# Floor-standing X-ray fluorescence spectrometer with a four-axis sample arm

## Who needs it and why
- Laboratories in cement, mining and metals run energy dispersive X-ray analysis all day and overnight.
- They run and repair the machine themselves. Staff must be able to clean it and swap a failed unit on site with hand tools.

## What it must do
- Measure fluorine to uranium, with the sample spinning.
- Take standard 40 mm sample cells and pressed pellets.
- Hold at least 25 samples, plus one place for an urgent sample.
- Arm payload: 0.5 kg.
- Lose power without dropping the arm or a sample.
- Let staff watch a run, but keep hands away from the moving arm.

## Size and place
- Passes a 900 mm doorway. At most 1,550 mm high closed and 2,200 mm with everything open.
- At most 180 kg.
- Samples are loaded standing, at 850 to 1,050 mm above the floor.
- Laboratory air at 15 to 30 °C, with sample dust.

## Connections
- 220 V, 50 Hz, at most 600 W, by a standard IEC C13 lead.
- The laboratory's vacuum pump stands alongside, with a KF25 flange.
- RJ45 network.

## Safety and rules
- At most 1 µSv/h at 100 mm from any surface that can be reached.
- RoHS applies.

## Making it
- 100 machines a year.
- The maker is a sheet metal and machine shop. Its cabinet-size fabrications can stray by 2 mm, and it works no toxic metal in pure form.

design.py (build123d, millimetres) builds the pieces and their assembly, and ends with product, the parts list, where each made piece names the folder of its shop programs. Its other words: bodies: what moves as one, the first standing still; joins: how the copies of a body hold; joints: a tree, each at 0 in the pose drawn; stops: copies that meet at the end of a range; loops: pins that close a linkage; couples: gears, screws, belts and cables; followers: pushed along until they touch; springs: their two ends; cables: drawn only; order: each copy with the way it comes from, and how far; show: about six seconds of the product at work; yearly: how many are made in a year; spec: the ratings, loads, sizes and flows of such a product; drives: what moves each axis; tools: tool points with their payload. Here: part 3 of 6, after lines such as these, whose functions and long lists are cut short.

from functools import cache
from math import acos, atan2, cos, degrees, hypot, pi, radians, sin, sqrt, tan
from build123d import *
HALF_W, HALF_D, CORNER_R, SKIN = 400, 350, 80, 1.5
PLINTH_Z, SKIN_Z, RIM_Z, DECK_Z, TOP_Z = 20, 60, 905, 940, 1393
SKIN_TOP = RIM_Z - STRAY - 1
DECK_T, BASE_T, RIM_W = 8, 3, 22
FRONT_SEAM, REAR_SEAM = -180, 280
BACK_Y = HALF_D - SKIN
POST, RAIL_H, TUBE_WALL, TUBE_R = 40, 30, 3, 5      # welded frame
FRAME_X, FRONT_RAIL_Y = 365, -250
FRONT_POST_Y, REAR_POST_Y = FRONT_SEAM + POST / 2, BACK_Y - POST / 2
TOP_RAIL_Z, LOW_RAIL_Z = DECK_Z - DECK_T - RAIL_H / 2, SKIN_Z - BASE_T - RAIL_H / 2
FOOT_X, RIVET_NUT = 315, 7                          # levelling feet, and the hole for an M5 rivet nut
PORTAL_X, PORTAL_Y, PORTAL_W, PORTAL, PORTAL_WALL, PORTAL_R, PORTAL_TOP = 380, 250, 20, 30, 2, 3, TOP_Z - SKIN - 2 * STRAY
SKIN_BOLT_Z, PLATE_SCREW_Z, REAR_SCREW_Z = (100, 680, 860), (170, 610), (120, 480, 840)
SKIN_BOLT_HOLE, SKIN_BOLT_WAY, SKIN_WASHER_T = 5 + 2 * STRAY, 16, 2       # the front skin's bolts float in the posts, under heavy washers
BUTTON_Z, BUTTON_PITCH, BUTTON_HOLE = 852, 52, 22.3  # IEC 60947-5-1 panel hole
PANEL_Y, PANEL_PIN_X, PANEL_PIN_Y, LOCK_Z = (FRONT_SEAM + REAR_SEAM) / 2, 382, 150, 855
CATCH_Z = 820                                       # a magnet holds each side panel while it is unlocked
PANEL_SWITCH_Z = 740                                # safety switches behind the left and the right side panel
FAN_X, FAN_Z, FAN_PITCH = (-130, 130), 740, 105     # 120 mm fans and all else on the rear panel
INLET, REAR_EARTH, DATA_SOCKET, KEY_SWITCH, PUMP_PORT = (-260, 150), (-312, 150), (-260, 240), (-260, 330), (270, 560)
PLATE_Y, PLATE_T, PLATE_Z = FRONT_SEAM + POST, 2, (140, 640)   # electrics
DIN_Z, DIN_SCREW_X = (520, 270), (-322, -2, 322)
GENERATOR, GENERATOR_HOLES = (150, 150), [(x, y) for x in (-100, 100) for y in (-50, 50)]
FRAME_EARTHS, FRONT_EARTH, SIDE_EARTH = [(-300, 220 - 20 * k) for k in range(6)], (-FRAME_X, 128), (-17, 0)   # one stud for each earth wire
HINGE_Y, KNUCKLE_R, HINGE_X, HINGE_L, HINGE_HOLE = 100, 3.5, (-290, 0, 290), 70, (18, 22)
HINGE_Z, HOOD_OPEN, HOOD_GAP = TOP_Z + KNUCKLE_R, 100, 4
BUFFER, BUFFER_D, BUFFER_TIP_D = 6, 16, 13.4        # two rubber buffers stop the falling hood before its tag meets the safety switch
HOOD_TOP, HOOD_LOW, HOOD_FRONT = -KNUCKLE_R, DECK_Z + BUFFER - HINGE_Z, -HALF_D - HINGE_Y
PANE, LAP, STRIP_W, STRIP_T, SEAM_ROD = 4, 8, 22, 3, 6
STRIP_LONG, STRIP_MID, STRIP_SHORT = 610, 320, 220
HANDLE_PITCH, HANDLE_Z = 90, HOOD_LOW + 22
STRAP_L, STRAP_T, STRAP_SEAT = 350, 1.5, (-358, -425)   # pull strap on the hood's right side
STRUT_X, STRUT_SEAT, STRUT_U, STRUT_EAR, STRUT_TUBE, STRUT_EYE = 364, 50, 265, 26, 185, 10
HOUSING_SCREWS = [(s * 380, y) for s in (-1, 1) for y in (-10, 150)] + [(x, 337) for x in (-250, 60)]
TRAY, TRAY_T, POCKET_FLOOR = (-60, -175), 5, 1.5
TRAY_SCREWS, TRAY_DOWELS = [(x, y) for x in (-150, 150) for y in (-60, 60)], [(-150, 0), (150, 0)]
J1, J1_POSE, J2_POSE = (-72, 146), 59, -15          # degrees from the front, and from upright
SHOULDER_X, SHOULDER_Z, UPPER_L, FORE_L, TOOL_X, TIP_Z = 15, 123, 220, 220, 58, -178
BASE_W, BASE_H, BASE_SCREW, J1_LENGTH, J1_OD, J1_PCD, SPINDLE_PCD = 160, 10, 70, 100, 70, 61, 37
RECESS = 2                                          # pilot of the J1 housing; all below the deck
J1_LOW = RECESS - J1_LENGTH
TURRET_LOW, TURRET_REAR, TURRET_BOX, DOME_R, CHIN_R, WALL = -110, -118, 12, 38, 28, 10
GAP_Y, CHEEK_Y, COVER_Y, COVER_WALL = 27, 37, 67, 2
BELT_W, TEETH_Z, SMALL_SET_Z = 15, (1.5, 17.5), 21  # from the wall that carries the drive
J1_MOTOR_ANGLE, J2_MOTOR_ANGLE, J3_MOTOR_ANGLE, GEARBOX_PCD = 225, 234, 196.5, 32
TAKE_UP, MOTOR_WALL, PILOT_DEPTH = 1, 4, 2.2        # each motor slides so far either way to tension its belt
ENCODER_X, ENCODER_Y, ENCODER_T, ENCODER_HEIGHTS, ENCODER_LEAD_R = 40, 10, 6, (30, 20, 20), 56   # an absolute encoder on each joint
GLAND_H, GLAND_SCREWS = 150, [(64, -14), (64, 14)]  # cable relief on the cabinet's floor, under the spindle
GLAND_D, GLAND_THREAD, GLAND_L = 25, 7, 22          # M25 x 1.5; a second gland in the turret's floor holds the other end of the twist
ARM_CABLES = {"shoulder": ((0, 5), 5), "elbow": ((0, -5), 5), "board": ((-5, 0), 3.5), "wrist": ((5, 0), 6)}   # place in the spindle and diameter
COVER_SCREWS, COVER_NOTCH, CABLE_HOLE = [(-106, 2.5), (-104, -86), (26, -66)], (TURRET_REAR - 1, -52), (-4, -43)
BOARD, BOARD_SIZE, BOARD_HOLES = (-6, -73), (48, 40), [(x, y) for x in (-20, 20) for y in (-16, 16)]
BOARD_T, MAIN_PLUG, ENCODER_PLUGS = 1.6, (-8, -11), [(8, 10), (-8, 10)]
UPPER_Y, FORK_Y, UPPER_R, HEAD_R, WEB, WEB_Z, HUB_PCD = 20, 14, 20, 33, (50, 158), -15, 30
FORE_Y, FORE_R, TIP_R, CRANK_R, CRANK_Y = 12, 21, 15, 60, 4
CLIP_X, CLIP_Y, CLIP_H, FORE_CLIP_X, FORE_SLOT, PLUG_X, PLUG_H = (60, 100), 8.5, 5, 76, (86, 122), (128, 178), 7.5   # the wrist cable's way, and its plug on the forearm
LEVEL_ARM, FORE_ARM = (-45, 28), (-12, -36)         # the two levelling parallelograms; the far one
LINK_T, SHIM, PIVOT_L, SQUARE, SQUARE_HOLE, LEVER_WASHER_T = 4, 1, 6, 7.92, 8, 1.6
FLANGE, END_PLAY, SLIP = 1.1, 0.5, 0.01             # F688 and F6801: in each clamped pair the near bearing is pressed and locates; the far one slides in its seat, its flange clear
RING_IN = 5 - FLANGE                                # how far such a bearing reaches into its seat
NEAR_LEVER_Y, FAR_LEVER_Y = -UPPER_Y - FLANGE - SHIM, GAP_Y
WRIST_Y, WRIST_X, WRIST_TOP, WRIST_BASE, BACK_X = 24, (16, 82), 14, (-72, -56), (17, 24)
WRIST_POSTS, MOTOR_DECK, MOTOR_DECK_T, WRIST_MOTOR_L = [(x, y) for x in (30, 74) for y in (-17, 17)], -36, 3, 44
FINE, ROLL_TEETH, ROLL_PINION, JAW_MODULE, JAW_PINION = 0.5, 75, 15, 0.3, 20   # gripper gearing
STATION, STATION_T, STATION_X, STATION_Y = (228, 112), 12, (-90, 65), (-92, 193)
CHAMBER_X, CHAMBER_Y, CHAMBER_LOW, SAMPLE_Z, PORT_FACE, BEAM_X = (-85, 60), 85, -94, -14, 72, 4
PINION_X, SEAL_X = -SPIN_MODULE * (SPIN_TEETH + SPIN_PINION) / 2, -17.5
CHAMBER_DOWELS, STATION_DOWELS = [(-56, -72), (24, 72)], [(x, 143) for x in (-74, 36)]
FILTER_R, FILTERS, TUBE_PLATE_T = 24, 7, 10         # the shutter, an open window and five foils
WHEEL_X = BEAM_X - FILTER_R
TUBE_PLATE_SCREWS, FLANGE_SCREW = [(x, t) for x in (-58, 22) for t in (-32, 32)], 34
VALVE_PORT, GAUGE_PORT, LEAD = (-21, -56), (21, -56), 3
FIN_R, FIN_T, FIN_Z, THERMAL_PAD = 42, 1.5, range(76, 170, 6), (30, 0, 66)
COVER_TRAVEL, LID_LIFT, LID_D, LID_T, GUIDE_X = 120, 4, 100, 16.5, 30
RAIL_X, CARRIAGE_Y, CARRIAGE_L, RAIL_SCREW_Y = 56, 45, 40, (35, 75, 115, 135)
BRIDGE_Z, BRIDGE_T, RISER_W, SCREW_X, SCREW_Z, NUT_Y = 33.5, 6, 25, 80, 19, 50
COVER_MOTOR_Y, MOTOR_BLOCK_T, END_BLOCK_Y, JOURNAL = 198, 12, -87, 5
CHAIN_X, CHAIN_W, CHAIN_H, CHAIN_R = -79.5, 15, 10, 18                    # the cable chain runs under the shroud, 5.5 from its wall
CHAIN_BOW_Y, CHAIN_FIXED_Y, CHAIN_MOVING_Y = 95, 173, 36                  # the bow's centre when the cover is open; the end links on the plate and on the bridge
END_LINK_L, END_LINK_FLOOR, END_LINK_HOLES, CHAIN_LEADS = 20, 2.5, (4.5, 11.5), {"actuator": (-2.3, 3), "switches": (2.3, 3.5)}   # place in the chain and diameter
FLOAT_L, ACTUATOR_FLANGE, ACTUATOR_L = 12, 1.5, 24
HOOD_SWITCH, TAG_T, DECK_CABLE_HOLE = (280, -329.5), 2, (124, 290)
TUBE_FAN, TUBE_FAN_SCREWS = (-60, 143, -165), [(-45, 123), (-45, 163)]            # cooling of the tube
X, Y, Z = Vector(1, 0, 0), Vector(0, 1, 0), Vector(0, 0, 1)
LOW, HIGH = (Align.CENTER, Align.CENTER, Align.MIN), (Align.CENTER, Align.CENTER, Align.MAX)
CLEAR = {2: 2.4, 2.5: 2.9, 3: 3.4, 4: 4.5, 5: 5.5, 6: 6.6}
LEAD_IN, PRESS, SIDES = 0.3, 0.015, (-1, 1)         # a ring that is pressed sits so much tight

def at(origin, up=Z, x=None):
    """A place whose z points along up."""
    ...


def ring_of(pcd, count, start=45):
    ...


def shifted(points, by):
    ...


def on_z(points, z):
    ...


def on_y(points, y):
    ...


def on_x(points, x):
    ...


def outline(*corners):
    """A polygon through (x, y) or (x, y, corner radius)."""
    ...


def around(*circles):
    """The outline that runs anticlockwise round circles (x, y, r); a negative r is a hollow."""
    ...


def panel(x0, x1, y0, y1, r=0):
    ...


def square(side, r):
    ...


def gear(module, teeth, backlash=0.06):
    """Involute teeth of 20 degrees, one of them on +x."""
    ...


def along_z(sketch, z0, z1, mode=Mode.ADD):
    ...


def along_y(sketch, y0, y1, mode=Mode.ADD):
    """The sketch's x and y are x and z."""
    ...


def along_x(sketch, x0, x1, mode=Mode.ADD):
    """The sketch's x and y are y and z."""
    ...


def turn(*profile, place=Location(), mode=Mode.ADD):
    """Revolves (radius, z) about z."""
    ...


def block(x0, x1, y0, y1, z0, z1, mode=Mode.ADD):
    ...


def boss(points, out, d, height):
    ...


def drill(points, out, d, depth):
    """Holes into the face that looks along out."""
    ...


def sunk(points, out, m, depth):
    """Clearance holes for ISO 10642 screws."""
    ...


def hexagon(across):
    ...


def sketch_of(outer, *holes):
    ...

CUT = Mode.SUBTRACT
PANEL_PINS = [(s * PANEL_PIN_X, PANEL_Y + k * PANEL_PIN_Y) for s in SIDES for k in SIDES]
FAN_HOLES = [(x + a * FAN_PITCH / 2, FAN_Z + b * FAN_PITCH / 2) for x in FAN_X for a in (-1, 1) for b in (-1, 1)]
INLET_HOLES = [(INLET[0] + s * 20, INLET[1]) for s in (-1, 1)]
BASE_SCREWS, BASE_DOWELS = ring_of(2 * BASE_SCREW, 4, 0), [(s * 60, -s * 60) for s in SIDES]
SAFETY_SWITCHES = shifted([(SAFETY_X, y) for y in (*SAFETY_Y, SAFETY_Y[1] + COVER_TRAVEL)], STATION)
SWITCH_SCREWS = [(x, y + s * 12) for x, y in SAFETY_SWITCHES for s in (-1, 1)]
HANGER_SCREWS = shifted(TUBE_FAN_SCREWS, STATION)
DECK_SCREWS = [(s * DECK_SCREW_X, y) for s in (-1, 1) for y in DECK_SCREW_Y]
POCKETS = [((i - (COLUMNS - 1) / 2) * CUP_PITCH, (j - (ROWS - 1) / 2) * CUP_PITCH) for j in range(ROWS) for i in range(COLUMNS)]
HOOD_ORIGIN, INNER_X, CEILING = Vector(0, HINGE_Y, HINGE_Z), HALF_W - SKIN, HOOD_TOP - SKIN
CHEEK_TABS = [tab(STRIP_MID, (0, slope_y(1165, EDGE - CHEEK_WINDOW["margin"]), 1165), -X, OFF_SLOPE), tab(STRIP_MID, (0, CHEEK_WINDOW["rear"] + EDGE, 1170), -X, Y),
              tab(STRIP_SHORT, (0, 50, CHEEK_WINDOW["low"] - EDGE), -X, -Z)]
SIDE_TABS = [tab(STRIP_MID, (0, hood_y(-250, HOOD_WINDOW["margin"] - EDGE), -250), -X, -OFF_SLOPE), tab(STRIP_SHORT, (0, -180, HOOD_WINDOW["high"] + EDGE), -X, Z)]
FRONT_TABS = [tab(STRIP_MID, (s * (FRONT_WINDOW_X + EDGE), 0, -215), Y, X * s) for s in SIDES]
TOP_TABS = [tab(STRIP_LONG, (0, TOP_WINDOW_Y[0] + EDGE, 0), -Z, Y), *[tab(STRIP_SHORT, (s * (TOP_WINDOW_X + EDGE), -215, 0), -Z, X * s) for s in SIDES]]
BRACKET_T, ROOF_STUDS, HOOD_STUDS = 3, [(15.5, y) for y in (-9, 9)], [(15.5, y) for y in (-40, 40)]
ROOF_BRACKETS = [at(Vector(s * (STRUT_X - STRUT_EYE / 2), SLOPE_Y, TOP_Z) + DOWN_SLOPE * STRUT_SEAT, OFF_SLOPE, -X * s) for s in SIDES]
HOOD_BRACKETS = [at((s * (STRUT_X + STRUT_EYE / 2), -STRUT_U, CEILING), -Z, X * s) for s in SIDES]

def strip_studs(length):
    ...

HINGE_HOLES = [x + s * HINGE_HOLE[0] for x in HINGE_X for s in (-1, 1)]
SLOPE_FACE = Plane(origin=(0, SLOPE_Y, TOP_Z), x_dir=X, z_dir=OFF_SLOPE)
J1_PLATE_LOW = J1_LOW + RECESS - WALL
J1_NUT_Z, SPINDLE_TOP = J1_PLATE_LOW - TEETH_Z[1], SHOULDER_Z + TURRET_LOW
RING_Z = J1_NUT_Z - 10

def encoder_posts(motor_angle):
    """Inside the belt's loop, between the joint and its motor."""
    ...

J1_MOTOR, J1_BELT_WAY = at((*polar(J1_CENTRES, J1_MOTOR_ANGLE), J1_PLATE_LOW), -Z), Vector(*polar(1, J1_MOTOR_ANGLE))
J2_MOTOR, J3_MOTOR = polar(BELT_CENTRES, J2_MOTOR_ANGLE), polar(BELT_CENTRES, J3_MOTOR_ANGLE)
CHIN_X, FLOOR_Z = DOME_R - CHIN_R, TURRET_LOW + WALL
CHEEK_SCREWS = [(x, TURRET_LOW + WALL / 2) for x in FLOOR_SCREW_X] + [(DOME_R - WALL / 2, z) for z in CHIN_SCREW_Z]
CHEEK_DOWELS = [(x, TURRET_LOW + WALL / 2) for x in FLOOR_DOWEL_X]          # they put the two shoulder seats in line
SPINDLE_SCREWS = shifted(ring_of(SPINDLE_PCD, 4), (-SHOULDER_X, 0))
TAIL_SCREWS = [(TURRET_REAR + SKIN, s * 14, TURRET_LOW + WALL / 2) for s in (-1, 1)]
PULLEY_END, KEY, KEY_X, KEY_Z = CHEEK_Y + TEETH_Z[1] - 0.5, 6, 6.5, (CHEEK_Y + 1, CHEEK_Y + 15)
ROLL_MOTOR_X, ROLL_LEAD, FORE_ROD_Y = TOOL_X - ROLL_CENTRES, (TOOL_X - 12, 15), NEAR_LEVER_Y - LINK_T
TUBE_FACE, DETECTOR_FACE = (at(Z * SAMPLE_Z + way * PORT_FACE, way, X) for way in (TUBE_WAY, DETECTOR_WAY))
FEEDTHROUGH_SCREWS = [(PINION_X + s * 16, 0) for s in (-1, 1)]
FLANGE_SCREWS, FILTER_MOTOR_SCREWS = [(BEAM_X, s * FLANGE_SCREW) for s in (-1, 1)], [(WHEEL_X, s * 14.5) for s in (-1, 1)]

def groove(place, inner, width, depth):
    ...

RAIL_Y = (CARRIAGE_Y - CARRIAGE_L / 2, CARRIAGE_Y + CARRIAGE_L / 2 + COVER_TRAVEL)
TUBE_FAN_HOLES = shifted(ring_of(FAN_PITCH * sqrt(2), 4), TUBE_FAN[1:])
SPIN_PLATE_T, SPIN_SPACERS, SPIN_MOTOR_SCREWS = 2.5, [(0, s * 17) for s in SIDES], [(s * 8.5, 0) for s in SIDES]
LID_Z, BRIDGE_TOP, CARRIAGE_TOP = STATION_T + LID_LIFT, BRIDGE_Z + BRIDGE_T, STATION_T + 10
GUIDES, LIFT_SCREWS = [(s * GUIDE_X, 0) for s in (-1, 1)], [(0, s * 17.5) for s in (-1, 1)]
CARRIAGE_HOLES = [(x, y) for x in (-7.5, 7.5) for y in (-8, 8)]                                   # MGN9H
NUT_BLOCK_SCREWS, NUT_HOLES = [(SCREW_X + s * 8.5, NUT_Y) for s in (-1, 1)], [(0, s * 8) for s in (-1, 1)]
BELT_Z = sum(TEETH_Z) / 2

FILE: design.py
def cable_gland():
    """Body and insert are split, and close round cables that have their plugs on; the cap squeezes the insert on their jackets."""
    with BuildPart() as gland:
        turn((0, -GLAND_THREAD), (GLAND_D / 2, -GLAND_THREAD), (GLAND_D / 2, 0), (14, 0), (14, GLAND_L - 5), (11, GLAND_L), (0, GLAND_L))
        along_z(hexagon(29), 0, 5)
        for (x, y), d in ARM_CABLES.values():
            drill([(x, y, GLAND_L)], Z, d + 0.1, GLAND_L + GLAND_THREAD)
    return gland.part


def cable_clip(d, length, height):
    """Holds what is d across at this height."""
    with BuildPart() as clip:
        block(-length / 2, length / 2, -d / 2 - 2, d / 2 + 2, 0, height + 0.4 * d)
        drill([(length / 2, 0, height)], X, d + 0.1, length)
        block(-length / 2, length / 2, 0.4 - d / 2, d / 2 - 0.4, height, height + d, CUT)
    return clip.part


PLUG_WAIST = 27


def wrist_plug():
    """Plug and socket, mated: the wrist comes off here with its own loop of cable."""
    length = PLUG_X[1] - PLUG_X[0]
    with BuildPart() as plug:
        turn((0, 0), (4, 0), (6, 6), (6, PLUG_WAIST - 4.2), (5, PLUG_WAIST - 4.2), (5, PLUG_WAIST + 4.2), (6, PLUG_WAIST + 4.2), (6, length - 6), (4, length), (0, length))
    return plug.part


def wrist_socket():
    """Takes the loop's keyed plug, and shares its cores among three leads with keyed plugs of their own."""
    with BuildPart() as socket:
        block(-9, 9, -4.5, 4.5, 0, 12)
        block(-5, 5, -3.2, 3.2, 7, 12, CUT)
    return socket.part


def lock_nut():
    with BuildPart() as ring:
        turn((20, 0), (25, 0), (29, 2.3), (29, 9), (20, 9))
        with PolarLocations(29, 4, start_angle=45):
            Box(5, 6, 9, align=LOW, mode=CUT)
    return ring.part


def seal_groove(inner, place=Rot(180, 0, 0)):
    """For a 1.5 mm O-ring, squeezed by 23 %."""
    groove(place, inner, 2, 1.15)


@cache
def stepper(side, length, pilot, shaft_d, pitch, m, flange=0):
    with BuildPart() as motor:
        along_z(square(side, side / 8), -length, 0)
        if flange:
            along_z(panel(-side / 2, side / 2, -flange - 4, flange + 4, 3), -3, 0)
            drill([(0, s * flange, 0) for s in (-1, 1)], Z, CLEAR[m], 3)
            seal_groove(13, Location())
        else:
            drill([(x * pitch / 2, y * pitch / 2, 0) for x in (-1, 1) for y in (-1, 1)], Z, m, 1.5 * m)
            boss([(0, 0, 0)], Z, pilot, 1.5)
        drill([(0, 0, 1.5)], Z, shaft_d + 0.1, 11.5)
    return motor.part


def wrist_motor():
    """With the encoder's cap, and a keyed socket in its side."""
    with BuildPart() as motor:
        add(stepper(20, WRIST_MOTOR_L, 15, 4, 16, 2))
        block(-6, 6, 6, 10, 1 - WRIST_MOTOR_L, 5 - WRIST_MOTOR_L, CUT)
    return motor.part


def roll_pinion():
    with BuildPart() as pinion:
        along_z(gear(FINE, ROLL_PINION), 0, 5)
        drill([(0, 0, 5)], Z, 3.98, 5)
    return pinion.part


def plain_block(x, y, z, holes=(), d=0):
    with BuildPart() as unit:
        along_z(panel(-x / 2, x / 2, -y / 2, y / 2, min(x, y) / 8), 0, z)
        if holes:
            drill(on_z(holes, z), Z, d, z)
    return unit.part


FEEDTHROUGH_L, SPIN_GAP = 46, 30


def feedthrough():
    with BuildPart() as seal:
        along_z(panel(-21, 21, -14, 14, 8), 0, 6)
        turn((0, 6), (11, 6), (11, FEEDTHROUGH_L), (0, FEEDTHROUGH_L))
        along_z(panel(-11, 11, -21, 21, 6), FEEDTHROUGH_L - 6, FEEDTHROUGH_L)
        drill([(0, 0, FEEDTHROUGH_L)], Z, 6.1, FEEDTHROUGH_L)
        drill([(x - PINION_X, y, 6) for x, y in FEEDTHROUGH_SCREWS], Z, CLEAR[4], 6)
        drill(on_z(SPIN_SPACERS, FEEDTHROUGH_L), Z, 3, 6)
        seal_groove(13)
    return seal.part


def coupling():
    with BuildPart() as hub:
        turn((3, 0), (7, 0), (7, 20), (2, 20), (2, 11), (3, 11))
        drill([(7, 0, z) for z in (5, 15.5)], X, 3, 6)
    return hub.part


def gearmotor():
    with BuildPart() as motor:
        turn((0, -62), (12.2, -62), (12.2, -24), (12.5, -24), (12.5, 0), (3.5, 0), (3.5, 2.5), (0, 2.5))
        drill([(0, 0, 2.5)], Z, 4.1, 12.5)
        drill(on_z(SPIN_MOTOR_SCREWS, 0), Z, 3, 5)
    return motor.part


def lead_nut():
    with BuildPart() as flanged:
        turn((4, -3.5), (11, -3.5), (11, 0), (5.1, 0), (5.1, 11.5), (4, 11.5))
        drill(on_z(NUT_HOLES, 0), Z, CLEAR[3], 3.5)
    return flanged.part


def lead_screw():
    """Tr8x2. Its end is turned down for a 625 bearing, so that the nut, whose core is 6, passes over it."""
    end, r = COVER_MOTOR_Y - END_BLOCK_Y, JOURNAL / 2 - 0.01
    with BuildPart() as spindle:
        turn((0, -10), (4, -10), (4, end - 6), (3, end - 5), (r, end - 5), (r, end - 0.3), (r - 0.3, end), (0, end))
    return spindle.part


def lift_actuator():
    with BuildPart() as motor:
        turn((0, -4), (5, -4), (5, 0), (12.5, 0), (12.5, ACTUATOR_L), (0, ACTUATOR_L))
        along_z(around((0, -17.5, 4), (0, 0, 13.5), (0, 17.5, 4), (0, 0, 13.5)), 0, ACTUATOR_FLANGE)
        drill([(0, 0, -4)], -Z, 5.1, 22)
        drill(on_z(LIFT_SCREWS, ACTUATOR_FLANGE), Z, 4.2, ACTUATOR_FLANGE)
    return motor.part


def lift_rod():
    with BuildPart() as rod_end:
        turn((0, -6), (2, -6), (2, 0), (2.5, 0), (2.5, 22), (0, 22))
    return rod_end.part


def lid_switch():
    """The raised lid holds its plunger in and its contacts open; they close in the lid's last millimetre."""
    with BuildPart() as switch:
        turn((2.03, -BRIDGE_T), (5, -BRIDGE_T), (5, 0), (7, 0), (7, 20), (0, 20), (0, 8), (2.03, 8))
    return switch.part


def lid_sensor():
    """Its contacts close only on the coded magnet in the lid itself, so a lid that is left off reads as open."""
    with BuildPart() as switch:
        turn((0, -BRIDGE_T), (6, -BRIDGE_T), (6, 0), (8, 0), (8, 20), (0, 20))
    return switch.part


CHAIN_Z = (STATION_T + CHAIN_H / 2, STATION_T + CHAIN_H / 2 + 2 * CHAIN_R)    # the middles of its lower and its upper run
CHAIN_SPACER_L = CHAIN_Z[1] - CHAIN_H / 2 - BRIDGE_TOP


def chain_section():
    return sketch_of(panel(-CHAIN_W / 2, CHAIN_W / 2, 0.2 - CHAIN_H / 2, CHAIN_H / 2 - 0.2), panel(-5, 5, -3.5, 3.5))


def end_link(z, y):
    """Screwed down through its floor; its last 4 mm are the clamp that grips both leads."""
    low, top, end = z - CHAIN_H / 2, z + CHAIN_H / 2, y + END_LINK_L
    block(-CHAIN_W / 2, CHAIN_W / 2, y, end, low, top)
    block(-5, 5, y, end - 4, low + END_LINK_FLOOR, top, CUT)
    sunk([(0, y + hole, low + END_LINK_FLOOR) for hole in END_LINK_HOLES], Z, 3, END_LINK_FLOOR)
    for x, d in CHAIN_LEADS.values():
        drill([(x, end, z)], Y, d + 0.1, 4)


def chain_run():
    """The links that lie on the station plate."""
    with BuildPart() as chain:
        along_y(Pos(0, CHAIN_Z[0]) * chain_section(), CHAIN_BOW_Y + 0.2, CHAIN_FIXED_Y)
        end_link(CHAIN_Z[0], CHAIN_FIXED_Y)
    return chain.part


def chain_bow():
    """The bow and the upper run."""
    y = CHAIN_BOW_Y - COVER_TRAVEL
    with BuildPart() as chain:
        revolve(Plane.XZ.offset(-y) * Pos(0, CHAIN_Z[1]) * chain_section(), Axis((0, y, sum(CHAIN_Z) / 2), X), 180)
        along_y(Pos(0, CHAIN_Z[1]) * chain_section(), y, CHAIN_MOVING_Y)
        end_link(CHAIN_Z[1], CHAIN_MOVING_Y)
    return chain.part


def guide_rail():
    with BuildPart() as rail:
        block(-4.5, 4.5, *RAIL_Y, 0, 6.5)
        for s in (-1, 1):
            block(s * 4.5 - 0.7, s * 4.5 + 0.7, *RAIL_Y, 3.5, 5, CUT)
        for d, depth in ((3.5, 6.5), (6, 3.5)):
            drill([(0, RAIL_SCREW_Y[0] + 20 * k, 6.5) for k in range(8)], Z, d, depth)
    return rail.part


def carriage():
    half = [(10, 2), (4.53, 2), (4.53, 3.53), (3.83, 3.53), (3.83, 4.97), (4.53, 4.97), (4.53, 6.53)]
    with BuildPart() as slide:
        along_y(outline((10, 10), *half, *[(-x, z) for x, z in half[::-1]], (-10, 10)), -CARRIAGE_L / 2, CARRIAGE_L / 2)
        drill(on_z(CARRIAGE_HOLES, 10), Z, 3, 3)
    return slide.part


# ==== Bought units: spectrometer

def xray_tube():
    """Its finned jacket has 0.13 m2: under the fan 50 W warm it 14 K over the cabinet's air."""
    fins = [p for z in FIN_Z for p in ((24, z), (FIN_R, z), (FIN_R, z + FIN_T), (24, z + FIN_T))]
    with BuildPart() as tube:
        turn((0, -9.5), (8, -9.5), (8, 0), (11, 0), (11, 50), (24, 56), *fins, (24, 175), (11, 175), (11, 198), (0, 198))
        for s in SIDES:                                                       # ways for the key to the flange's screws
            along_z(Pos(0, s * (FLANGE_SCREW + 6)) * panel(-6, 6, -12, 12, 6), FIN_Z[0], 175, CUT)
        boss([THERMAL_PAD], -X, 16, 10)
        drill([THERMAL_PAD], X, 4, 7)
        along_z(panel(-13, 13, -40, 40, 6), 0, 8)
        drill([(0, t, 8) for x, t in FLANGE_SCREWS], Z, CLEAR[5], 8)
        seal_groove(20)
    return tube.part


def thermal_switch():
    """Screwed into the tube's jacket at the anode's end, in the lee of the fan."""
    with BuildPart() as switch:
        along_z(hexagon(16), 0, 3)
        turn((0, -6), (2, -6), (2, 3), (7.5, 3), (7.5, 14), (0, 14))
    return switch.part


def detector():
    with BuildPart() as probe:
        turn((0, -44), (6, -44), (9, -38), (9, 0), (12, 0), (12, 24), (0, 24))
        along_z(panel(-15, 15, -40, 40, 6), 0, 8)
        along_z(panel(-20, 20, -27, 27, 3), 24, 124)
        boss([(0, t, 124) for t in (-16, 0, 16)], Z, 10, 12)
        drill([(0, t, 8) for x, t in FLANGE_SCREWS], Z, CLEAR[5], 8)
        seal_groove(20)
    return probe.part


VALVE_L = 68


def valve_block():
    with BuildPart() as valve:
        turn((3, -10), (6, -10), (6, 0), (10, 0), (10, 10), (3, 10))
        seal_groove(13)
        along_z(square(30, 3), 10, VALVE_L)
        drill([(0, 0, VALVE_L)], Z, 5, 6)                                     # the vent valve's inlet
        boss([(-15, 0, z) for z in (25, 53)], -X, 26, 34)                     # pump and vent solenoids
        boss([(0, 15, 39)], Y, 20, 22)
        drill([(0, 37, 39)], Y, 12, 16)                                       # push-in fitting for 12 mm tube
    return valve.part


def vent_restrictor():
    """All venting air passes it: 0.03 g a second at most."""
    with BuildPart() as jet:
        along_z(hexagon(8), 0, 4)
        turn((0, -4), (2.5, -4), (2.5, 4), (3.5, 4), (3, 12), (0, 12))
        drill([(0, 0, 12)], Z, 0.5, 16)
    return jet.part


def gauge():
    with BuildPart() as pirani:
        turn((3, -10), (6, -10), (6, 0), (10, 0), (10, 16), (15, 16), (15, 70), (0, 70), (0, 10), (3, 10))
        seal_groove(13)
    return pirani.part


def generator():
    with BuildPart() as unit:
        along_z(panel(-110, 110, -65, 65, 5), 0, 2)
        along_z(panel(-90, 90, -65, 65, 5), 2, 72)
        boss([(50, 0, 72)], Z, 24, 20)
        drill(on_z(GENERATOR_HOLES, 2), Z, CLEAR[5], 2)
    return unit.part


# ==== Bought units: electrics and fittings

def din_rail():
    half = [(17.5, 0), (12.5, 0), (12.5, -6.5)]
    with BuildPart() as rail:
        along_x(outline(*half, *[(-y, z) for y, z in half[::-1]], (-17.5, -1), (-13.5, -1), (-13.5, -7.5), (13.5, -7.5), (13.5, -1), (17.5, -1)), -335, 335)
        drill([(x, 0, -6.5) for x in DIN_SCREW_X], Z, 6.2, 1)
    return rail.part


@cache
def module(width, height, depth):
    """A housing that clips on an EN 60715 rail, with a terminal step above and below."""
    h = height / 2
    half = [(17.5, 0), (17.5, -1), (17, -1), (17, -1.6), (17.9, -3.5), (20, -3.5), (20, 0), (h, 0), (h, 0.7 * depth), (0.7 * h, 0.7 * depth), (0.7 * h, depth)]
    with BuildPart() as unit:
        along_x(outline(*half, *[(-y, z) for y, z in half[::-1]]), -width / 2, width / 2)
        count = min(int(width // 10), 6)
        drill([(8 * (k - (count - 1) / 2), s * 0.85 * h, 0.7 * depth) for k in range(count) for s in (-1, 1)], Z, 4, 3)
    return unit.part


def fan():
    with BuildPart() as unit:
        along_z(square(120, 6), 0, 25)
        turn((22, 0), (57, 0), (57, 25), (22, 25), mode=CUT)
        with PolarLocations(39, 7):
            Box(40, 1.5, 26, rotation=(40, 0, 0), align=LOW)
        drill(on_z(ring_of(FAN_PITCH * sqrt(2), 4), 25), Z, CLEAR[4], 25)
        along_z(square(122, 6), -5, 0, CUT)
    return unit.part


def mains_inlet():
    with BuildPart() as inlet:
        along_z(panel(-24, 24, -28, 28, 5), 0, 3)
        along_z(panel(-13.7, 13.7, -23.7, 23.7, 2), -55, 0)
        along_z(panel(-10, 10, 2, 19, 2), -14, 3, CUT)
        drill([(x - INLET[0], 0, 3) for x, z in INLET_HOLES], Z, CLEAR[3], 3)
    return inlet.part


def bulkhead(flange, height, bore_d, length):
    """Passes a 22.3 hole; M22 x 1 behind the panel."""
    with BuildPart() as fitting:
        turn((bore_d / 2, -length), (11, -length), (11, 0), (14, 0), (14, height - 3), (flange / 2, height - 2), (flange / 2, height), (bore_d / 2, height))
    return fitting.part


def data_socket():
    with BuildPart() as socket:
        add(bulkhead(29, 5, 0, 28))
        block(-6, 6, -4, 4, -9, 5, CUT)                                       # IEC 60603-7
    return socket.part


def button_body():
    with BuildPart() as bezel:
        turn((0, -42), (9, -42), (9, -14), (11, -14), (11, 0), (16.5, 0), (16.5, 7), (15, 10), (12, 10), (12, 5), (0, 5))
    return bezel.part


def button_lens():
    with BuildPart() as lens:
        turn((0, 5), (12, 5), (12, 11, 1.5), (0, 11))
    return lens.part


def key_switch():
    with BuildPart() as switch:
        turn((0, -42), (9, -42), (9, -14), (11, -14), (11, 0), (14.5, 0), (14.5, 6), (12, 9), (0, 9))
        block(-0.8, 0.8, -4, 4, 1, 9, CUT)
    return switch.part


def pot_magnet():
    reach = HALF_W - SKIN - FRAME_X - POST / 2
    with BuildPart() as catch:
        turn((0, -8), (2, -8), (2.5, -7.5), (2.5, 0), (8, 0), (8, reach), (0, reach))
    return catch.part


def cam_lock():
    with BuildPart() as barrel:
        turn((0, -10), (9.5, -10), (9.5, 0), (13, 0), (13, 2), (11, 4), (0, 4))
        block(-0.8, 0.8, -5, 5, 0, 4, CUT)
        drill([(0, 0, -10)], -Z, 4, 7)
    return barrel.part


def lock_tongue():
    with BuildPart() as tongue:
        along_z(around((0, 0, 9), (54, 0, 7)), 0, 2)
        drill([(0, 0, 2)], Z, CLEAR[4], 2)
    return tongue.part


FOOT_NUT_Z = LOW_RAIL_Z - RAIL_H / 2 - 10


def levelling_foot():
    with BuildPart() as foot:
        turn((0, 0), (22, 0), (22, 5), (8, 8), (6, 8), (6, 48), (0, 48))
        along_z(hexagon(17), 7, 11)
    return foot.part

def hinge_leaf(s):
    """The fixed leaf (s = 1) has the outer knuckles and the pin."""
    half, third, low = HINGE_L / 2, HINGE_L / 6, -KNUCKLE_R
    spans = [(-half, -third - 0.1), (third + 0.1, half)] if s > 0 else [(-third, third)]
    with BuildPart() as leaf:
        block(-half, half, *sorted((s * 3.8, s * 30)), low, low + 2)
        for x0, x1 in spans:
            boss([(x0, 0, 0)], X, 2 * KNUCKLE_R, x1 - x0)
            block(x0, x1, *sorted((0, s * 4)), low, low + 2)
        if s > 0:
            boss([(-half, 0, 0)], X, 3, HINGE_L)
        else:
            drill([(third, 0, 0)], X, 3.1, 2 * third)
        drill([(k * HINGE_HOLE[0], s * HINGE_HOLE[1], low + 2) for k in (-1, 1)], Z, CLEAR[4], 2)
    return leaf.part


def handle():
    x = HANDLE_PITCH / 2
    with BuildPart() as grip:
        along_y(outline((-x - 8, 0), (7 - x, 0), (14 - x, 20, 4), (x - 14, 20, 4), (x - 7, 0), (x + 8, 0), (x + 7, 10, 4), (x - 6, 28, 8), (6 - x, 28, 8), (-x - 7, 10, 4)), -9, 9)
        drill([(s * x, 0, 0) for s in (-1, 1)], -Z, 5, 9)
    return grip.part


def pull_strap():
    """Hangs from its eyelet, along -x."""
    with BuildPart() as strap:
        along_z(panel(-STRAP_L, 10, -10, 10, 5), 0, STRAP_T)
        drill([(0, 0, STRAP_T)], Z, CLEAR[4], STRAP_T)
    return strap.part


def strut_eye():
    boss([(0.1 - STRUT_EYE / 2, 0, 0)], X, 16, STRUT_EYE - 0.2)
    drill([(STRUT_EYE / 2, 0, 0)], X, 8.05, STRUT_EYE)


def strut_tube():
    with BuildPart() as tube:
        turn((0, 5), (4, 5), (4, 16), (9, 18), (9, STRUT_TUBE), (4.03, STRUT_TUBE), (4.03, STRUT_TUBE - 20), (8, STRUT_TUBE - 20), (8, 24), (0, 24))
        strut_eye()
    return tube.part


def strut_rod(length):
    """From the upper eye down to the piston, which rests on the tube's end when the hood is open."""
    piston = STRUT_TUBE - 20 - length
    with BuildPart() as piston_rod:
        turn((0, piston - 10), (7.97, piston - 10), (7.97, piston), (4, piston), (4, -5), (0, -5))
        strut_eye()
    return piston_rod.part


# ==== Where each copy stands

WORLD, UNDER = Location(), Rot(180, 0, 0)
HOOD = Pos(*HOOD_ORIGIN) * Rot(-HOOD_OPEN, 0, 0)
BASE, HEAD, TRAY_AT = Pos(*J1, DECK_Z), Pos(*STATION, DECK_Z), Pos(*TRAY, DECK_Z)
COVER, TUBE, DETECTOR = HEAD * Pos(0, COVER_TRAVEL, 0), HEAD * TUBE_FACE, HEAD * DETECTOR_FACE
SPINDLE, GLAND = BASE * Rot(0, 0, J1_POSE - 90), Pos(*J1, SKIN_Z + GLAND_H) * Rot(0, 0, -90)
TURRET = SPINDLE * Pos(SHOULDER_X, 0, SHOULDER_Z)
TURRET_GLAND, LEAN = TURRET * Pos(-SHOULDER_X, 0, FLOOR_Z), Rot(0, J2_POSE - 90, 0)
UPPER = TURRET * LEAN
ELBOW = TURRET * Pos((LEAN * Pos(UPPER_L, 0, 0)).position)
WRIST = ELBOW * Pos(FORE_L, 0, 0)
TOOL = WRIST * Pos(TOOL_X, 0, 0)
JAWS = [TOOL, TOOL * Rot(0, 0, 180)]
FEED = HEAD * at((PINION_X, 0, CHAMBER_LOW), -Z)
SPIN_PLATE = FEED * Pos(0, 0, FEEDTHROUGH_L + SPIN_GAP)
LEAD_SCREW = HEAD * at((SCREW_X, COVER_MOTOR_Y, SCREW_Z), -Y)
LEAD_NUT = COVER * at((SCREW_X, NUT_Y - 6, SCREW_Z), Y)
FILTER = TUBE * Pos(WHEEL_X, 0, 0)
BOARD_AT = TURRET * at(on_y([BOARD], CHEEK_Y + 4)[0], Y)


def each(points, out=Z, frame=WORLD):
    return [frame * at(p, out) for p in points]


def spot(frame, *point):
    return (frame * Pos(*point)).position


def way(frame, direction):
    return spot(frame, direction) - frame.position


# Each belt drive: z points out of the wall that carries it, x from the joint to its motor.
BELT_DRIVES = [BASE * at((0, 0, J1_PLATE_LOW), -Z, J1_BELT_WAY), TURRET * at((0, -CHEEK_Y, 0), -Y, on_y([J2_MOTOR], 0)[0]), TURRET * at((0, CHEEK_Y, 0), Y, on_y([J3_MOTOR], 0)[0])]
MOTOR_WALLS = [BASE * J1_MOTOR, TURRET * at(on_y([J2_MOTOR], -CHEEK_Y)[0], -Y), TURRET * at(on_y([J3_MOTOR], CHEEK_Y)[0], Y)]
WHEELS = [BASE * at((0, 0, J1_PLATE_LOW), -Z), UPPER * at((0, -CHEEK_Y, 0), -Y), TURRET * at((0, CHEEK_Y, 0), Y)]
MOTORS, ENCODERS = [wall * Pos(0, 0, -MOTOR_WALL) for wall in MOTOR_WALLS], [drive * Pos(0, 0, h) for drive, h in zip(BELT_DRIVES, ENCODER_HEIGHTS)]
STANDOFFS = [drive * Pos(*p) for drive in BELT_DRIVES for p in encoder_posts(0)]
# Rod pivots: z points from the face that takes the shoulder screw toward the rod.
PIVOTS = [*each([(-CRANK_R, -CRANK_Y, 0)], -Y, TURRET), *each([(-CRANK_R, -CRANK_Y, 0)], -Y, ELBOW), *each(on_y([LEVEL_ARM], GAP_Y), -Y, TURRET), *each(on_y([LEVEL_ARM], FAR_LEVER_Y), -Y, ELBOW),
          *each(on_y([FORE_ARM], FORE_ROD_Y), -Y, ELBOW), *each(on_y([FORE_ARM], FORE_ROD_Y), -Y, WRIST)]
RODS = [at((a * Pos(0, 0, SHIM)).position, way(a, Z), b.position - a.position) for a, b in zip(PIVOTS[::2], PIVOTS[1::2])]


def bearing_pair(frame, y, play=END_PLAY):
    """The outer faces of two flanged bearings in a piece 2 y wide; z points inward."""
    return [frame * at((0, -y - FLANGE, 0), Y), frame * at((0, y + FLANGE + play, 0), -Y)]


LINK_BEARINGS, WRIST_BEARINGS = [*bearing_pair(TURRET, UPPER_Y, 0), *bearing_pair(ELBOW, UPPER_Y), *bearing_pair(ELBOW, FORE_Y)], bearing_pair(WRIST, FORE_Y)
ROLL_BEARINGS = [TOOL * Pos(0, 0, WRIST_BASE[0] - FLANGE), TOOL * at((0, 0, WRIST_BASE[1] + FLANGE), -Z)]
FORK_BUSH_L, LEVER_SPACER_L = 7, FAR_LEVER_Y - UPPER_Y - FLANGE - END_PLAY
FORK_BUSHES = [ring * Pos(0, 0, -FORK_BUSH_L) for ring in WRIST_BEARINGS]
J1_BEARINGS = [BASE * Pos(0, 0, z) for z in (J1_LOW + 3, RECESS - 7)]
SMALL_MOTORS = each([(x, 0, MOTOR_DECK + MOTOR_DECK_T) for x in (ROLL_MOTOR_X, TOOL_X)], -Z, WRIST)


TOP_PANE, FRONT_PANE = HOOD * Pos(0, 0, CEILING), HOOD * Pos(0, HOOD_FRONT + SKIN, 0)


def both_sides(frame, tabs):
    return [(length, frame * Pos(s * INNER_X, 0, 0) * place * (UNDER if s < 0 else WORLD)) for s in SIDES for length, place in tabs]


HOUSING_SEATS, TOP_SEATS = both_sides(WORLD, CHEEK_TABS), [(length, TOP_PANE * place) for length, place in TOP_TABS]
WRAP_SEATS = both_sides(HOOD, SIDE_TABS) + [(length, FRONT_PANE * place) for length, place in FRONT_TABS]
HOUSING_STUDS, WRAP_STUDS, TOP_STUDS = ([place * Pos(x, 0, 0) for length, place in seats for x in strip_studs(length)] for seats in (HOUSING_SEATS, WRAP_SEATS, TOP_SEATS))
BRACKETS = ROOF_BRACKETS + [HOOD * place for place in HOOD_BRACKETS]
STRUT_EYES = [spot(b, -STRUT_EYE / 2, 0, STRUT_EAR) for b in BRACKETS]
STRUT_LINE = STRUT_EYES[2] - STRUT_EYES[0]
ROOF_SEATS, HOOD_SEATS = ([b * Pos(*p) for b in pair for p in studs] for pair, studs in ((BRACKETS[:2], ROOF_STUDS), (BRACKETS[2:], HOOD_STUDS)))
STRUT_PLATE = Location(SLOPE_FACE) * Pos(0, 0, -SKIN - BRACKET_T / 2)
STRAP = at(spot(HOOD, HALF_W, *STRAP_SEAT), X, Z)
SIDE_PANELS = [Pos(s * HALF_W, PANEL_Y, 0) * Rot(0, 0, 90 - 90 * s) for s in SIDES]
LOCKS = [door * at((0, 0, LOCK_Z), X, Z) for door in SIDE_PANELS]
PANEL_SWITCHES = [at((s * (INNER_X - BUFFER), FRONT_POST_Y, PANEL_SWITCH_Z), X * s) for s in SIDES]     # as far from the panel as the hood switch is from the hood
BUTTONS = each([(0, -HALF_D, BUTTON_Z - k * BUTTON_PITCH) for k in range(5)], -Y)
LENSES = {"Start lens": "green", "Ready lens": "white", "Stop lens": "red", "Vacuum lens": "blue", "X-ray lens": "#e8b23a"}
FEET = [(s * FOOT_X, y) for y in (FRONT_RAIL_Y, REAR_POST_Y) for s in SIDES]
RAIL_FACE = PLATE_Y + PLATE_T + 7.5
MODULES = {  # name: rail, places along it, width, height, depth
    "Stepper driver": (0, [-296 + 34 * k for k in range(8)], 28, 110, 80), "Spinner driver": (0, [-24], 23, 99, 70), "Fuse block": (0, [24], 62, 90, 80),
    "PLC": (0, [135], 150, 90, 75), "Analyser": (0, [250], 60, 110, 100),
    "Terminal block": (1, [-290], 50, 50, 45), "Breaker": (1, [-235], 36, 85, 70), "Motion supply": (1, [-160], 85, 125, 128), "Generator supply": (1, [-80], 40, 125, 113),
    "Control supply": (1, [-15], 70, 90, 55), "Safety relay": (1, [50], 45, 99, 114), "Contactor": (1, [110, 165, 220], 45, 77, 86)}
EARTHS = [*each(on_z(FRAME_EARTHS, SKIN_Z)), at(on_y([REAR_EARTH], BACK_Y)[0], -Y), at(on_y([FRONT_EARTH], FRONT_SEAM - SKIN)[0], -Y), *[door * Pos(*SIDE_EARTH, SKIN_Z + SKIN) for door in SIDE_PANELS]]
SWITCH_H, PLATE_SCREWS = 16, [(s * FRAME_X, z) for s in SIDES for z in PLATE_SCREW_Z]
REAR_SCREWS, DIN_SCREWS = [(s * FRAME_X, z) for s in SIDES for z in REAR_SCREW_Z], [(x, z) for z in DIN_Z for x in DIN_SCREW_X]
PORTS, VALVE = each(on_x([VALVE_PORT, GAUGE_PORT], CHAMBER_X[1]), X, HEAD), HEAD * at(on_x([VALVE_PORT], CHAMBER_X[1])[0], X, Z)
TUBE_AT = TUBE * Pos(BEAM_X, 0, TUBE_PLATE_T)
THERMAL_SWITCH = TUBE_AT * at(THERMAL_PAD, X)

PLACES = {
    # Frame
    "Base plate": [Pos(0, 0, SKIN_Z - BASE_T)], "Plinth band": [Pos(0, 0, PLINTH_Z)], "Rim band": [Pos(0, 0, RIM_Z)], "Rim ring": [Pos(0, 0, DECK_Z)],
    "Low side rail": [Pos(s * FRAME_X, 0, LOW_RAIL_Z) for s in SIDES], "Foot rail": [Pos(0, y, LOW_RAIL_Z) for y in (FRONT_RAIL_Y, REAR_POST_Y)],
    "Front post": [Pos(s * FRAME_X, FRONT_POST_Y, SKIN_Z) for s in SIDES], "Rear post": [Pos(s * FRAME_X, REAR_POST_Y, SKIN_Z) for s in SIDES],
    "Right top rail": [Pos(FRAME_X, 0, TOP_RAIL_Z)], "Left top rail": [Pos(-FRAME_X, 0, TOP_RAIL_Z)], "Top cross rail": [Pos(0, y, TOP_RAIL_Z) for y in (FRONT_RAIL_Y, REAR_POST_Y)],
    "Portal post": [Pos(s * PORTAL_X, PORTAL_Y, DECK_Z) for s in SIDES], "Portal beam": [Pos(0, PORTAL_Y, PORTAL_TOP - PORTAL / 2)],
    "Foot nut": each(on_z(FEET, FOOT_NUT_Z)), "Levelling foot": each(on_z(FEET, 0)),
    "Panel pin": each(on_z(PANEL_PINS, SKIN_Z - BASE_T)),
    "Rivet nut": [*each(on_y(PLATE_SCREWS, PLATE_Y) + on_y(REAR_SCREWS, BACK_Y), Y), *each(on_z(DECK_SCREWS, DECK_Z - DECK_T) + on_z(shifted(GENERATOR_HOLES, GENERATOR), SKIN_Z)),
                  *each(on_y(DIN_SCREWS, PLATE_Y + PLATE_T), Y), *each(on_z(shifted(GLAND_SCREWS, J1), SKIN_Z))],
    "Earth stud": [p * Pos(0, 0, -t) for p, t in zip(EARTHS, 6 * [BASE_T] + 4 * [SKIN])], "Earth lug": EARTHS, "Earth washer": [p * Pos(0, 0, 1) for p in EARTHS], "Earth nut": [p * Pos(0, 0, 1.5) for p in EARTHS],
    # Skins
    "Front skin": [WORLD], "Skin ledge": [Pos(0, 0, z) for z in (SKIN_Z + SKIN, SKIN_TOP - SKIN)],
    "Skin nut": each([(s * FRAME_X, FRONT_SEAM - SKIN, z) for s in SIDES for z in SKIN_BOLT_Z], -Y),
    **{name: each([(s * FRAME_X, FRONT_SEAM + TUBE_WALL + t, z) for s in SIDES for z in SKIN_BOLT_Z], Y) for name, t in (("Skin washer", 0), ("Skin bolt", SKIN_WASHER_T))},
    "Button": BUTTONS, **{name: [place] for name, place in zip(LENSES, BUTTONS)}, "Button nut": [b * Pos(0, 0, -SKIN) * UNDER for b in BUTTONS],
    "Side panel": SIDE_PANELS, "Panel magnet": [at((s * (FRAME_X + POST / 2), FRONT_POST_Y, CATCH_Z), X * s) for s in SIDES],
    "Panel switch": PANEL_SWITCHES, "Panel switch nut": [p * Pos(0, 0, FRAME_X + s * POST / 2 - INNER_X + BUFFER) * turned for s, turned in ((1, WORLD), (-1, UNDER)) for p in PANEL_SWITCHES], "Panel tag": [p * Pos(0, 0, BUFFER) * UNDER for p in PANEL_SWITCHES], "Cam lock": LOCKS, "Lock nut": [p * Pos(0, 0, -SKIN) * UNDER for p in LOCKS],
    "Lock tongue": [p * Pos(0, 0, -10) * UNDER for p in LOCKS], "Tongue screw": [p * Pos(0, 0, -12) * UNDER for p in LOCKS],
    "Rear panel": [WORLD], "Rear screw": each(on_y(REAR_SCREWS, HALF_D), Y),
    "Fan": each([(x, BACK_Y, FAN_Z) for x in FAN_X], -Y) + each([TUBE_FAN], -X, HEAD), "Fan screw": each(on_y(FAN_HOLES, HALF_D), Y) + each(on_x(TUBE_FAN_HOLES, TUBE_FAN[0] + PLATE_T), X, HEAD),
    "Fan nut": each(on_y(FAN_HOLES, BACK_Y - 25), -Y) + each(on_x(TUBE_FAN_HOLES, TUBE_FAN[0] - 25), -X, HEAD),
    "Mains inlet": each(on_y([INLET], HALF_D), Y), "Inlet screw": each(on_y(INLET_HOLES, HALF_D + 3), Y), "Inlet nut": each(on_y(INLET_HOLES, BACK_Y), -Y),
    "Data socket": each(on_y([DATA_SOCKET], HALF_D), Y), "Pump port": each(on_y([PUMP_PORT], HALF_D), Y), "Key switch": each(on_y([KEY_SWITCH], HALF_D), Y),
    "Port nut": each(on_y([DATA_SOCKET, PUMP_PORT, KEY_SWITCH], BACK_Y), -Y),
    # Electrics
    "Electrical plate": [Pos(0, PLATE_Y, 0)], "Plate screw": each(on_y(PLATE_SCREWS, PLATE_Y + PLATE_T), Y),
    "DIN rail": each([(0, RAIL_FACE, z) for z in DIN_Z], Y), "DIN rail screw": each(on_y(DIN_SCREWS, PLATE_Y + PLATE_T + 1), Y),
    **{name: each([(x, RAIL_FACE, DIN_Z[rail]) for x in along], Y) for name, (rail, along, *size) in MODULES.items()},
    "Generator": [Pos(*GENERATOR, SKIN_Z)], "Generator screw": each(on_z(shifted(GENERATOR_HOLES, GENERATOR), SKIN_Z + 2)),
    # Deck and tray
    "Deck": [Pos(0, 0, DECK_Z)], "Deck screw": each(on_z(DECK_SCREWS, DECK_Z)),
    "Safety switch": each(on_z(SAFETY_SWITCHES, DECK_Z)), "Switch screw": each(on_z(SWITCH_SCREWS, DECK_Z + SWITCH_H)),
    "Hood switch": [Pos(*HOOD_SWITCH, DECK_Z)], "Hood switch nut": each(on_z([HOOD_SWITCH], DECK_Z - DECK_T), -Z),
    "Gland bracket": [Pos(*J1, SKIN_Z)], "Gland": [GLAND, TURRET_GLAND], "Gland nut": each([(0, 0, -PLATE_T)], -Z, GLAND), "Gland screw": each(on_z(shifted(GLAND_SCREWS, J1), SKIN_Z + PLATE_T)),
    "Fan bracket": [HEAD], "Hanger screw": each(on_z(HANGER_SCREWS, DECK_Z - DECK_T - PLATE_T), -Z),
    "Tray": [TRAY_AT], "Tray screw": each(on_z(TRAY_SCREWS, TRAY_T), Z, TRAY_AT),
    "Deck dowel": [*each(on_z(TRAY_DOWELS, -DECK_T), Z, TRAY_AT), *each(on_z(BASE_DOWELS, -DECK_T), Z, BASE), *each(on_z(STATION_DOWELS, -DECK_T), Z, HEAD)],
    "Deck bush": each(on_z([DECK_CABLE_HOLE], DECK_Z), -Z),
    "Cup": [*each(on_z(POCKETS, POCKET_FLOOR), Z, TRAY_AT), HEAD * Pos(0, 0, SAMPLE_Z)],
    # Housing and hood
    "Right cheek": [WORLD], "Left cheek": [WORLD], "Roof": [WORLD], "Housing screw": each(on_z(HOUSING_SCREWS, DECK_Z + SKIN)),
    "Cheek pane": [Pos(x, 0, 0) for x in (PANE - INNER_X, INNER_X)], "Hood side pane": [HOOD * Pos(x, 0, 0) for x in (PANE - INNER_X, INNER_X)],
    "Hood wrap": [HOOD], "Hood top": [HOOD], "Hood sill": [HOOD * Pos(0, 0, HOOD_LOW)], "Top pane": [TOP_PANE], "Front pane": [FRONT_PANE],
    "Seam rod": [FRONT_PANE * Pos(0, PANE, CEILING - PANE)],
    **{name: [place * Pos(0, 0, PANE) for length, place in HOUSING_SEATS + WRAP_SEATS + TOP_SEATS if length == size]
       for name, size in (("Long strip", STRIP_LONG), ("Middle strip", STRIP_MID), ("Short strip", STRIP_SHORT))},
    **{name: [p * Pos(0, 0, -SKIN) for p in seats] for name, seats in (("Housing stud", HOUSING_STUDS), ("Wrap stud", WRAP_STUDS), ("Top stud", TOP_STUDS), ("Hood bracket stud", HOOD_SEATS))},
    "Strut plate": [STRUT_PLATE * Rot(0, 180, 0), STRUT_PLATE], "Roof bracket stud": [p * Pos(0, 0, -SKIN - BRACKET_T) for p in ROOF_SEATS],
    "Housing strip nut": [p * Pos(0, 0, PANE + STRIP_T) for p in HOUSING_STUDS], "Hood strip nut": [p * Pos(0, 0, PANE + STRIP_T) for p in WRAP_STUDS + TOP_STUDS],
    "Roof bracket": BRACKETS[:2], "Hood bracket": BRACKETS[2:], "Bracket nut": [p * Pos(0, 0, BRACKET_T) for p in ROOF_SEATS + HOOD_SEATS],
    "Strut nut": [b * at((BRACKET_T, 0, STRUT_EAR), X) for b in BRACKETS],
    "Strut tube": each(STRUT_EYES[:2], STRUT_LINE), "Strut rod": each(STRUT_EYES[2:], STRUT_LINE), "Strut screw": [b * at((-STRUT_EYE, 0, STRUT_EAR), -X) for b in BRACKETS],
    "Fixed leaf": [Pos(x, HINGE_Y, HINGE_Z) for x in HINGE_X], "Moving leaf": [HOOD * Pos(x, 0, 0) for x in HINGE_X],
    "Roof hinge screw": each([(x, HINGE_Y + HINGE_HOLE[1], TOP_Z + 2) for x in HINGE_HOLES]), "Roof hinge nut": each([(x, HINGE_Y + HINGE_HOLE[1], TOP_Z - SKIN) for x in HINGE_HOLES], -Z),
    "Hood hinge screw": each([(x, -HINGE_HOLE[1], HOOD_TOP + 2) for x in HINGE_HOLES], Z, HOOD), "Hood hinge nut": each([(x, -HINGE_HOLE[1], CEILING) for x in HINGE_HOLES], -Z, HOOD),
    "Handle": each([(0, HOOD_FRONT, HANDLE_Z)], -Y, HOOD), "Handle screw": each([(s * HANDLE_PITCH / 2, HOOD_FRONT + SKIN, HANDLE_Z) for s in SIDES], Y, HOOD),
    "Pull strap": [STRAP], "Strap screw": [STRAP * Pos(0, 0, STRAP_T)], "Strap nut": [STRAP * Pos(0, 0, -SKIN) * UNDER],
    "Buffer": each([(s * 200, HOOD_FRONT + 16, HOOD_LOW) for s in SIDES], Z, HOOD), "Hood tag": each([(HOOD_SWITCH[0], HOOD_SWITCH[1] - HINGE_Y, HOOD_LOW)], -Z, HOOD),
    # Base joint
    "Arm base": [BASE], "Base screw": each(on_z(BASE_SCREWS, -DECK_T), -Z, BASE), "J1 housing": [BASE], "J1 spindle": [SPINDLE],
    **dict.fromkeys(("J1 outer spacer", "J1 inner spacer"), [BASE * Pos(0, 0, J1_LOW + 10)]),
    "J1 bearing inner": J1_BEARINGS, "J1 bearing outer": J1_BEARINGS, "J1 motor plate": [BASE],
    "J1 housing screw": [*each(on_z(ring_of(J1_PCD, 4), BASE_H), Z, BASE), *each(on_z(ring_of(J1_PCD, 4), J1_PLATE_LOW), -Z, BASE)],
    "J1 pulley": WHEELS[:1], "J1 lock nut": [BASE * at((0, 0, J1_NUT_Z), -Z)], "J1 motor": MOTORS[:1], "J1 motor shaft": MOTORS[:1], "J1 belt": BELT_DRIVES[:1],
    "J1 encoder ring": each([(0, 0, RING_Z)], -Z, BASE), "J1 encoder": ENCODERS[:1], "J1 standoff": STANDOFFS[:2],
    # Belt drives
    "Lift motor": [MOTORS[1] * Rot(0, 0, 90), MOTORS[2]],                     # the shoulder's socket looks up, clear of the gland
    "Lift motor shaft": MOTORS[1:], "Gearbox screw": [m * Pos(*p) for m in MOTOR_WALLS for p in ring_of(GEARBOX_PCD, 4)],
    "Small pulley": MOTOR_WALLS, "Small pulley screw": [m * at((8, 0, SMALL_SET_Z), X) for m in MOTOR_WALLS], "Belt": BELT_DRIVES[1:], "Large pulley": WHEELS[1:],
    "Large pulley screw": [w * at((r + 8, 0, BELT_Z), X) for w, r in zip(WHEELS, (20, KEY_X + KEY, KEY_X + KEY))],
    "Key": [w * at((KEY_X, 0, sum(KEY_Z) / 2 - CHEEK_Y), X) for w in WHEELS[1:]], "Pulley spacer": [w * Pos(0, 0, -3) for w in WHEELS[1:]],
    "Encoder magnet": [w * Pos(0, 0, PULLEY_END - CHEEK_Y) for w in WHEELS[1:]], "Lift encoder": ENCODERS[1:], "Lift standoff": STANDOFFS[2:],
    "Encoder screw": [head * Pos(*p, ENCODER_T) for head in ENCODERS for p in encoder_posts(0)],
    # Turret
    **{name: [TURRET] for name in ("Turret floor", "Turret front", "Near cheek", "Far cheek", "Near cover", "Far cover", "Tail cover", "Crank")},
    "Spindle screw": each(on_z(SPINDLE_SCREWS, FLOOR_Z - 4.5), Z, TURRET), "Tail screw": each([(TURRET_REAR, y, z) for x, y, z in TAIL_SCREWS], -X, TURRET),
    "Cheek screw": [p for s in SIDES for p in each(on_y(CHEEK_SCREWS, s * CHEEK_Y), Y * s, TURRET)],
    "Cheek dowel": [p for s in SIDES for p in each(on_y(CHEEK_DOWELS, s * (GAP_Y - 6)), Y * s, TURRET)],
    "Cover screw": [p for s in SIDES for p in each(on_y(COVER_SCREWS, s * (CHEEK_Y + 3)), Y * s, TURRET)],
    **dict.fromkeys(("Shoulder bearing inner", "Shoulder bearing outer"), [TURRET * at((0, s * GAP_Y, 0), Y * s) for s in SIDES]),
    "Junction board": [BOARD_AT], "Board spacer": each(on_z(BOARD_HOLES, -4), Z, BOARD_AT), "Board screw": each(on_z(BOARD_HOLES, BOARD_T), Z, BOARD_AT),
    # Links
    "Upper arm": [UPPER], "Shoulder hub": each([(0, 0, 0)], -Y, UPPER), "Hub screw": each(on_y(ring_of(HUB_PCD, 4), -UPPER_Y - 4), -Y, UPPER),
    "Crank shaft": each([(0, 0, 0)], Y, TURRET), "Crank pin": each([(0, 0, 11)], -Z, TURRET), "Link bearing inner": LINK_BEARINGS, "Link bearing outer": LINK_BEARINGS,
    "Forearm": [ELBOW], "Elbow shaft": each([(0, 0, 0)], -Y, ELBOW), "Near lever": each([(0, NEAR_LEVER_Y, 0)], -Y, ELBOW), "Far lever": each([(0, FAR_LEVER_Y + LINK_T, 0)], -Y, ELBOW),
    "Elbow spacer": [ring * UNDER for ring in LINK_BEARINGS[4:]], "Lever spacer": [LINK_BEARINGS[3] * UNDER], "Elbow shim": [LINK_BEARINGS[2] * UNDER],
    "Elbow sleeve": each([(0, RING_IN - FORE_Y, 0)], Y, ELBOW), "Wrist sleeve": each([(0, RING_IN - FORE_Y, 0)], Y, WRIST), "Roll sleeve": [TOOL * Pos(0, 0, WRIST_BASE[0] + RING_IN)],
    "Wrist plug": each([(PLUG_X[0], 0, FORE_R + PLUG_H)], X, ELBOW), "Plug clip": each([(PLUG_X[0] + PLUG_WAIST, 0, FORE_R)], Z, ELBOW),
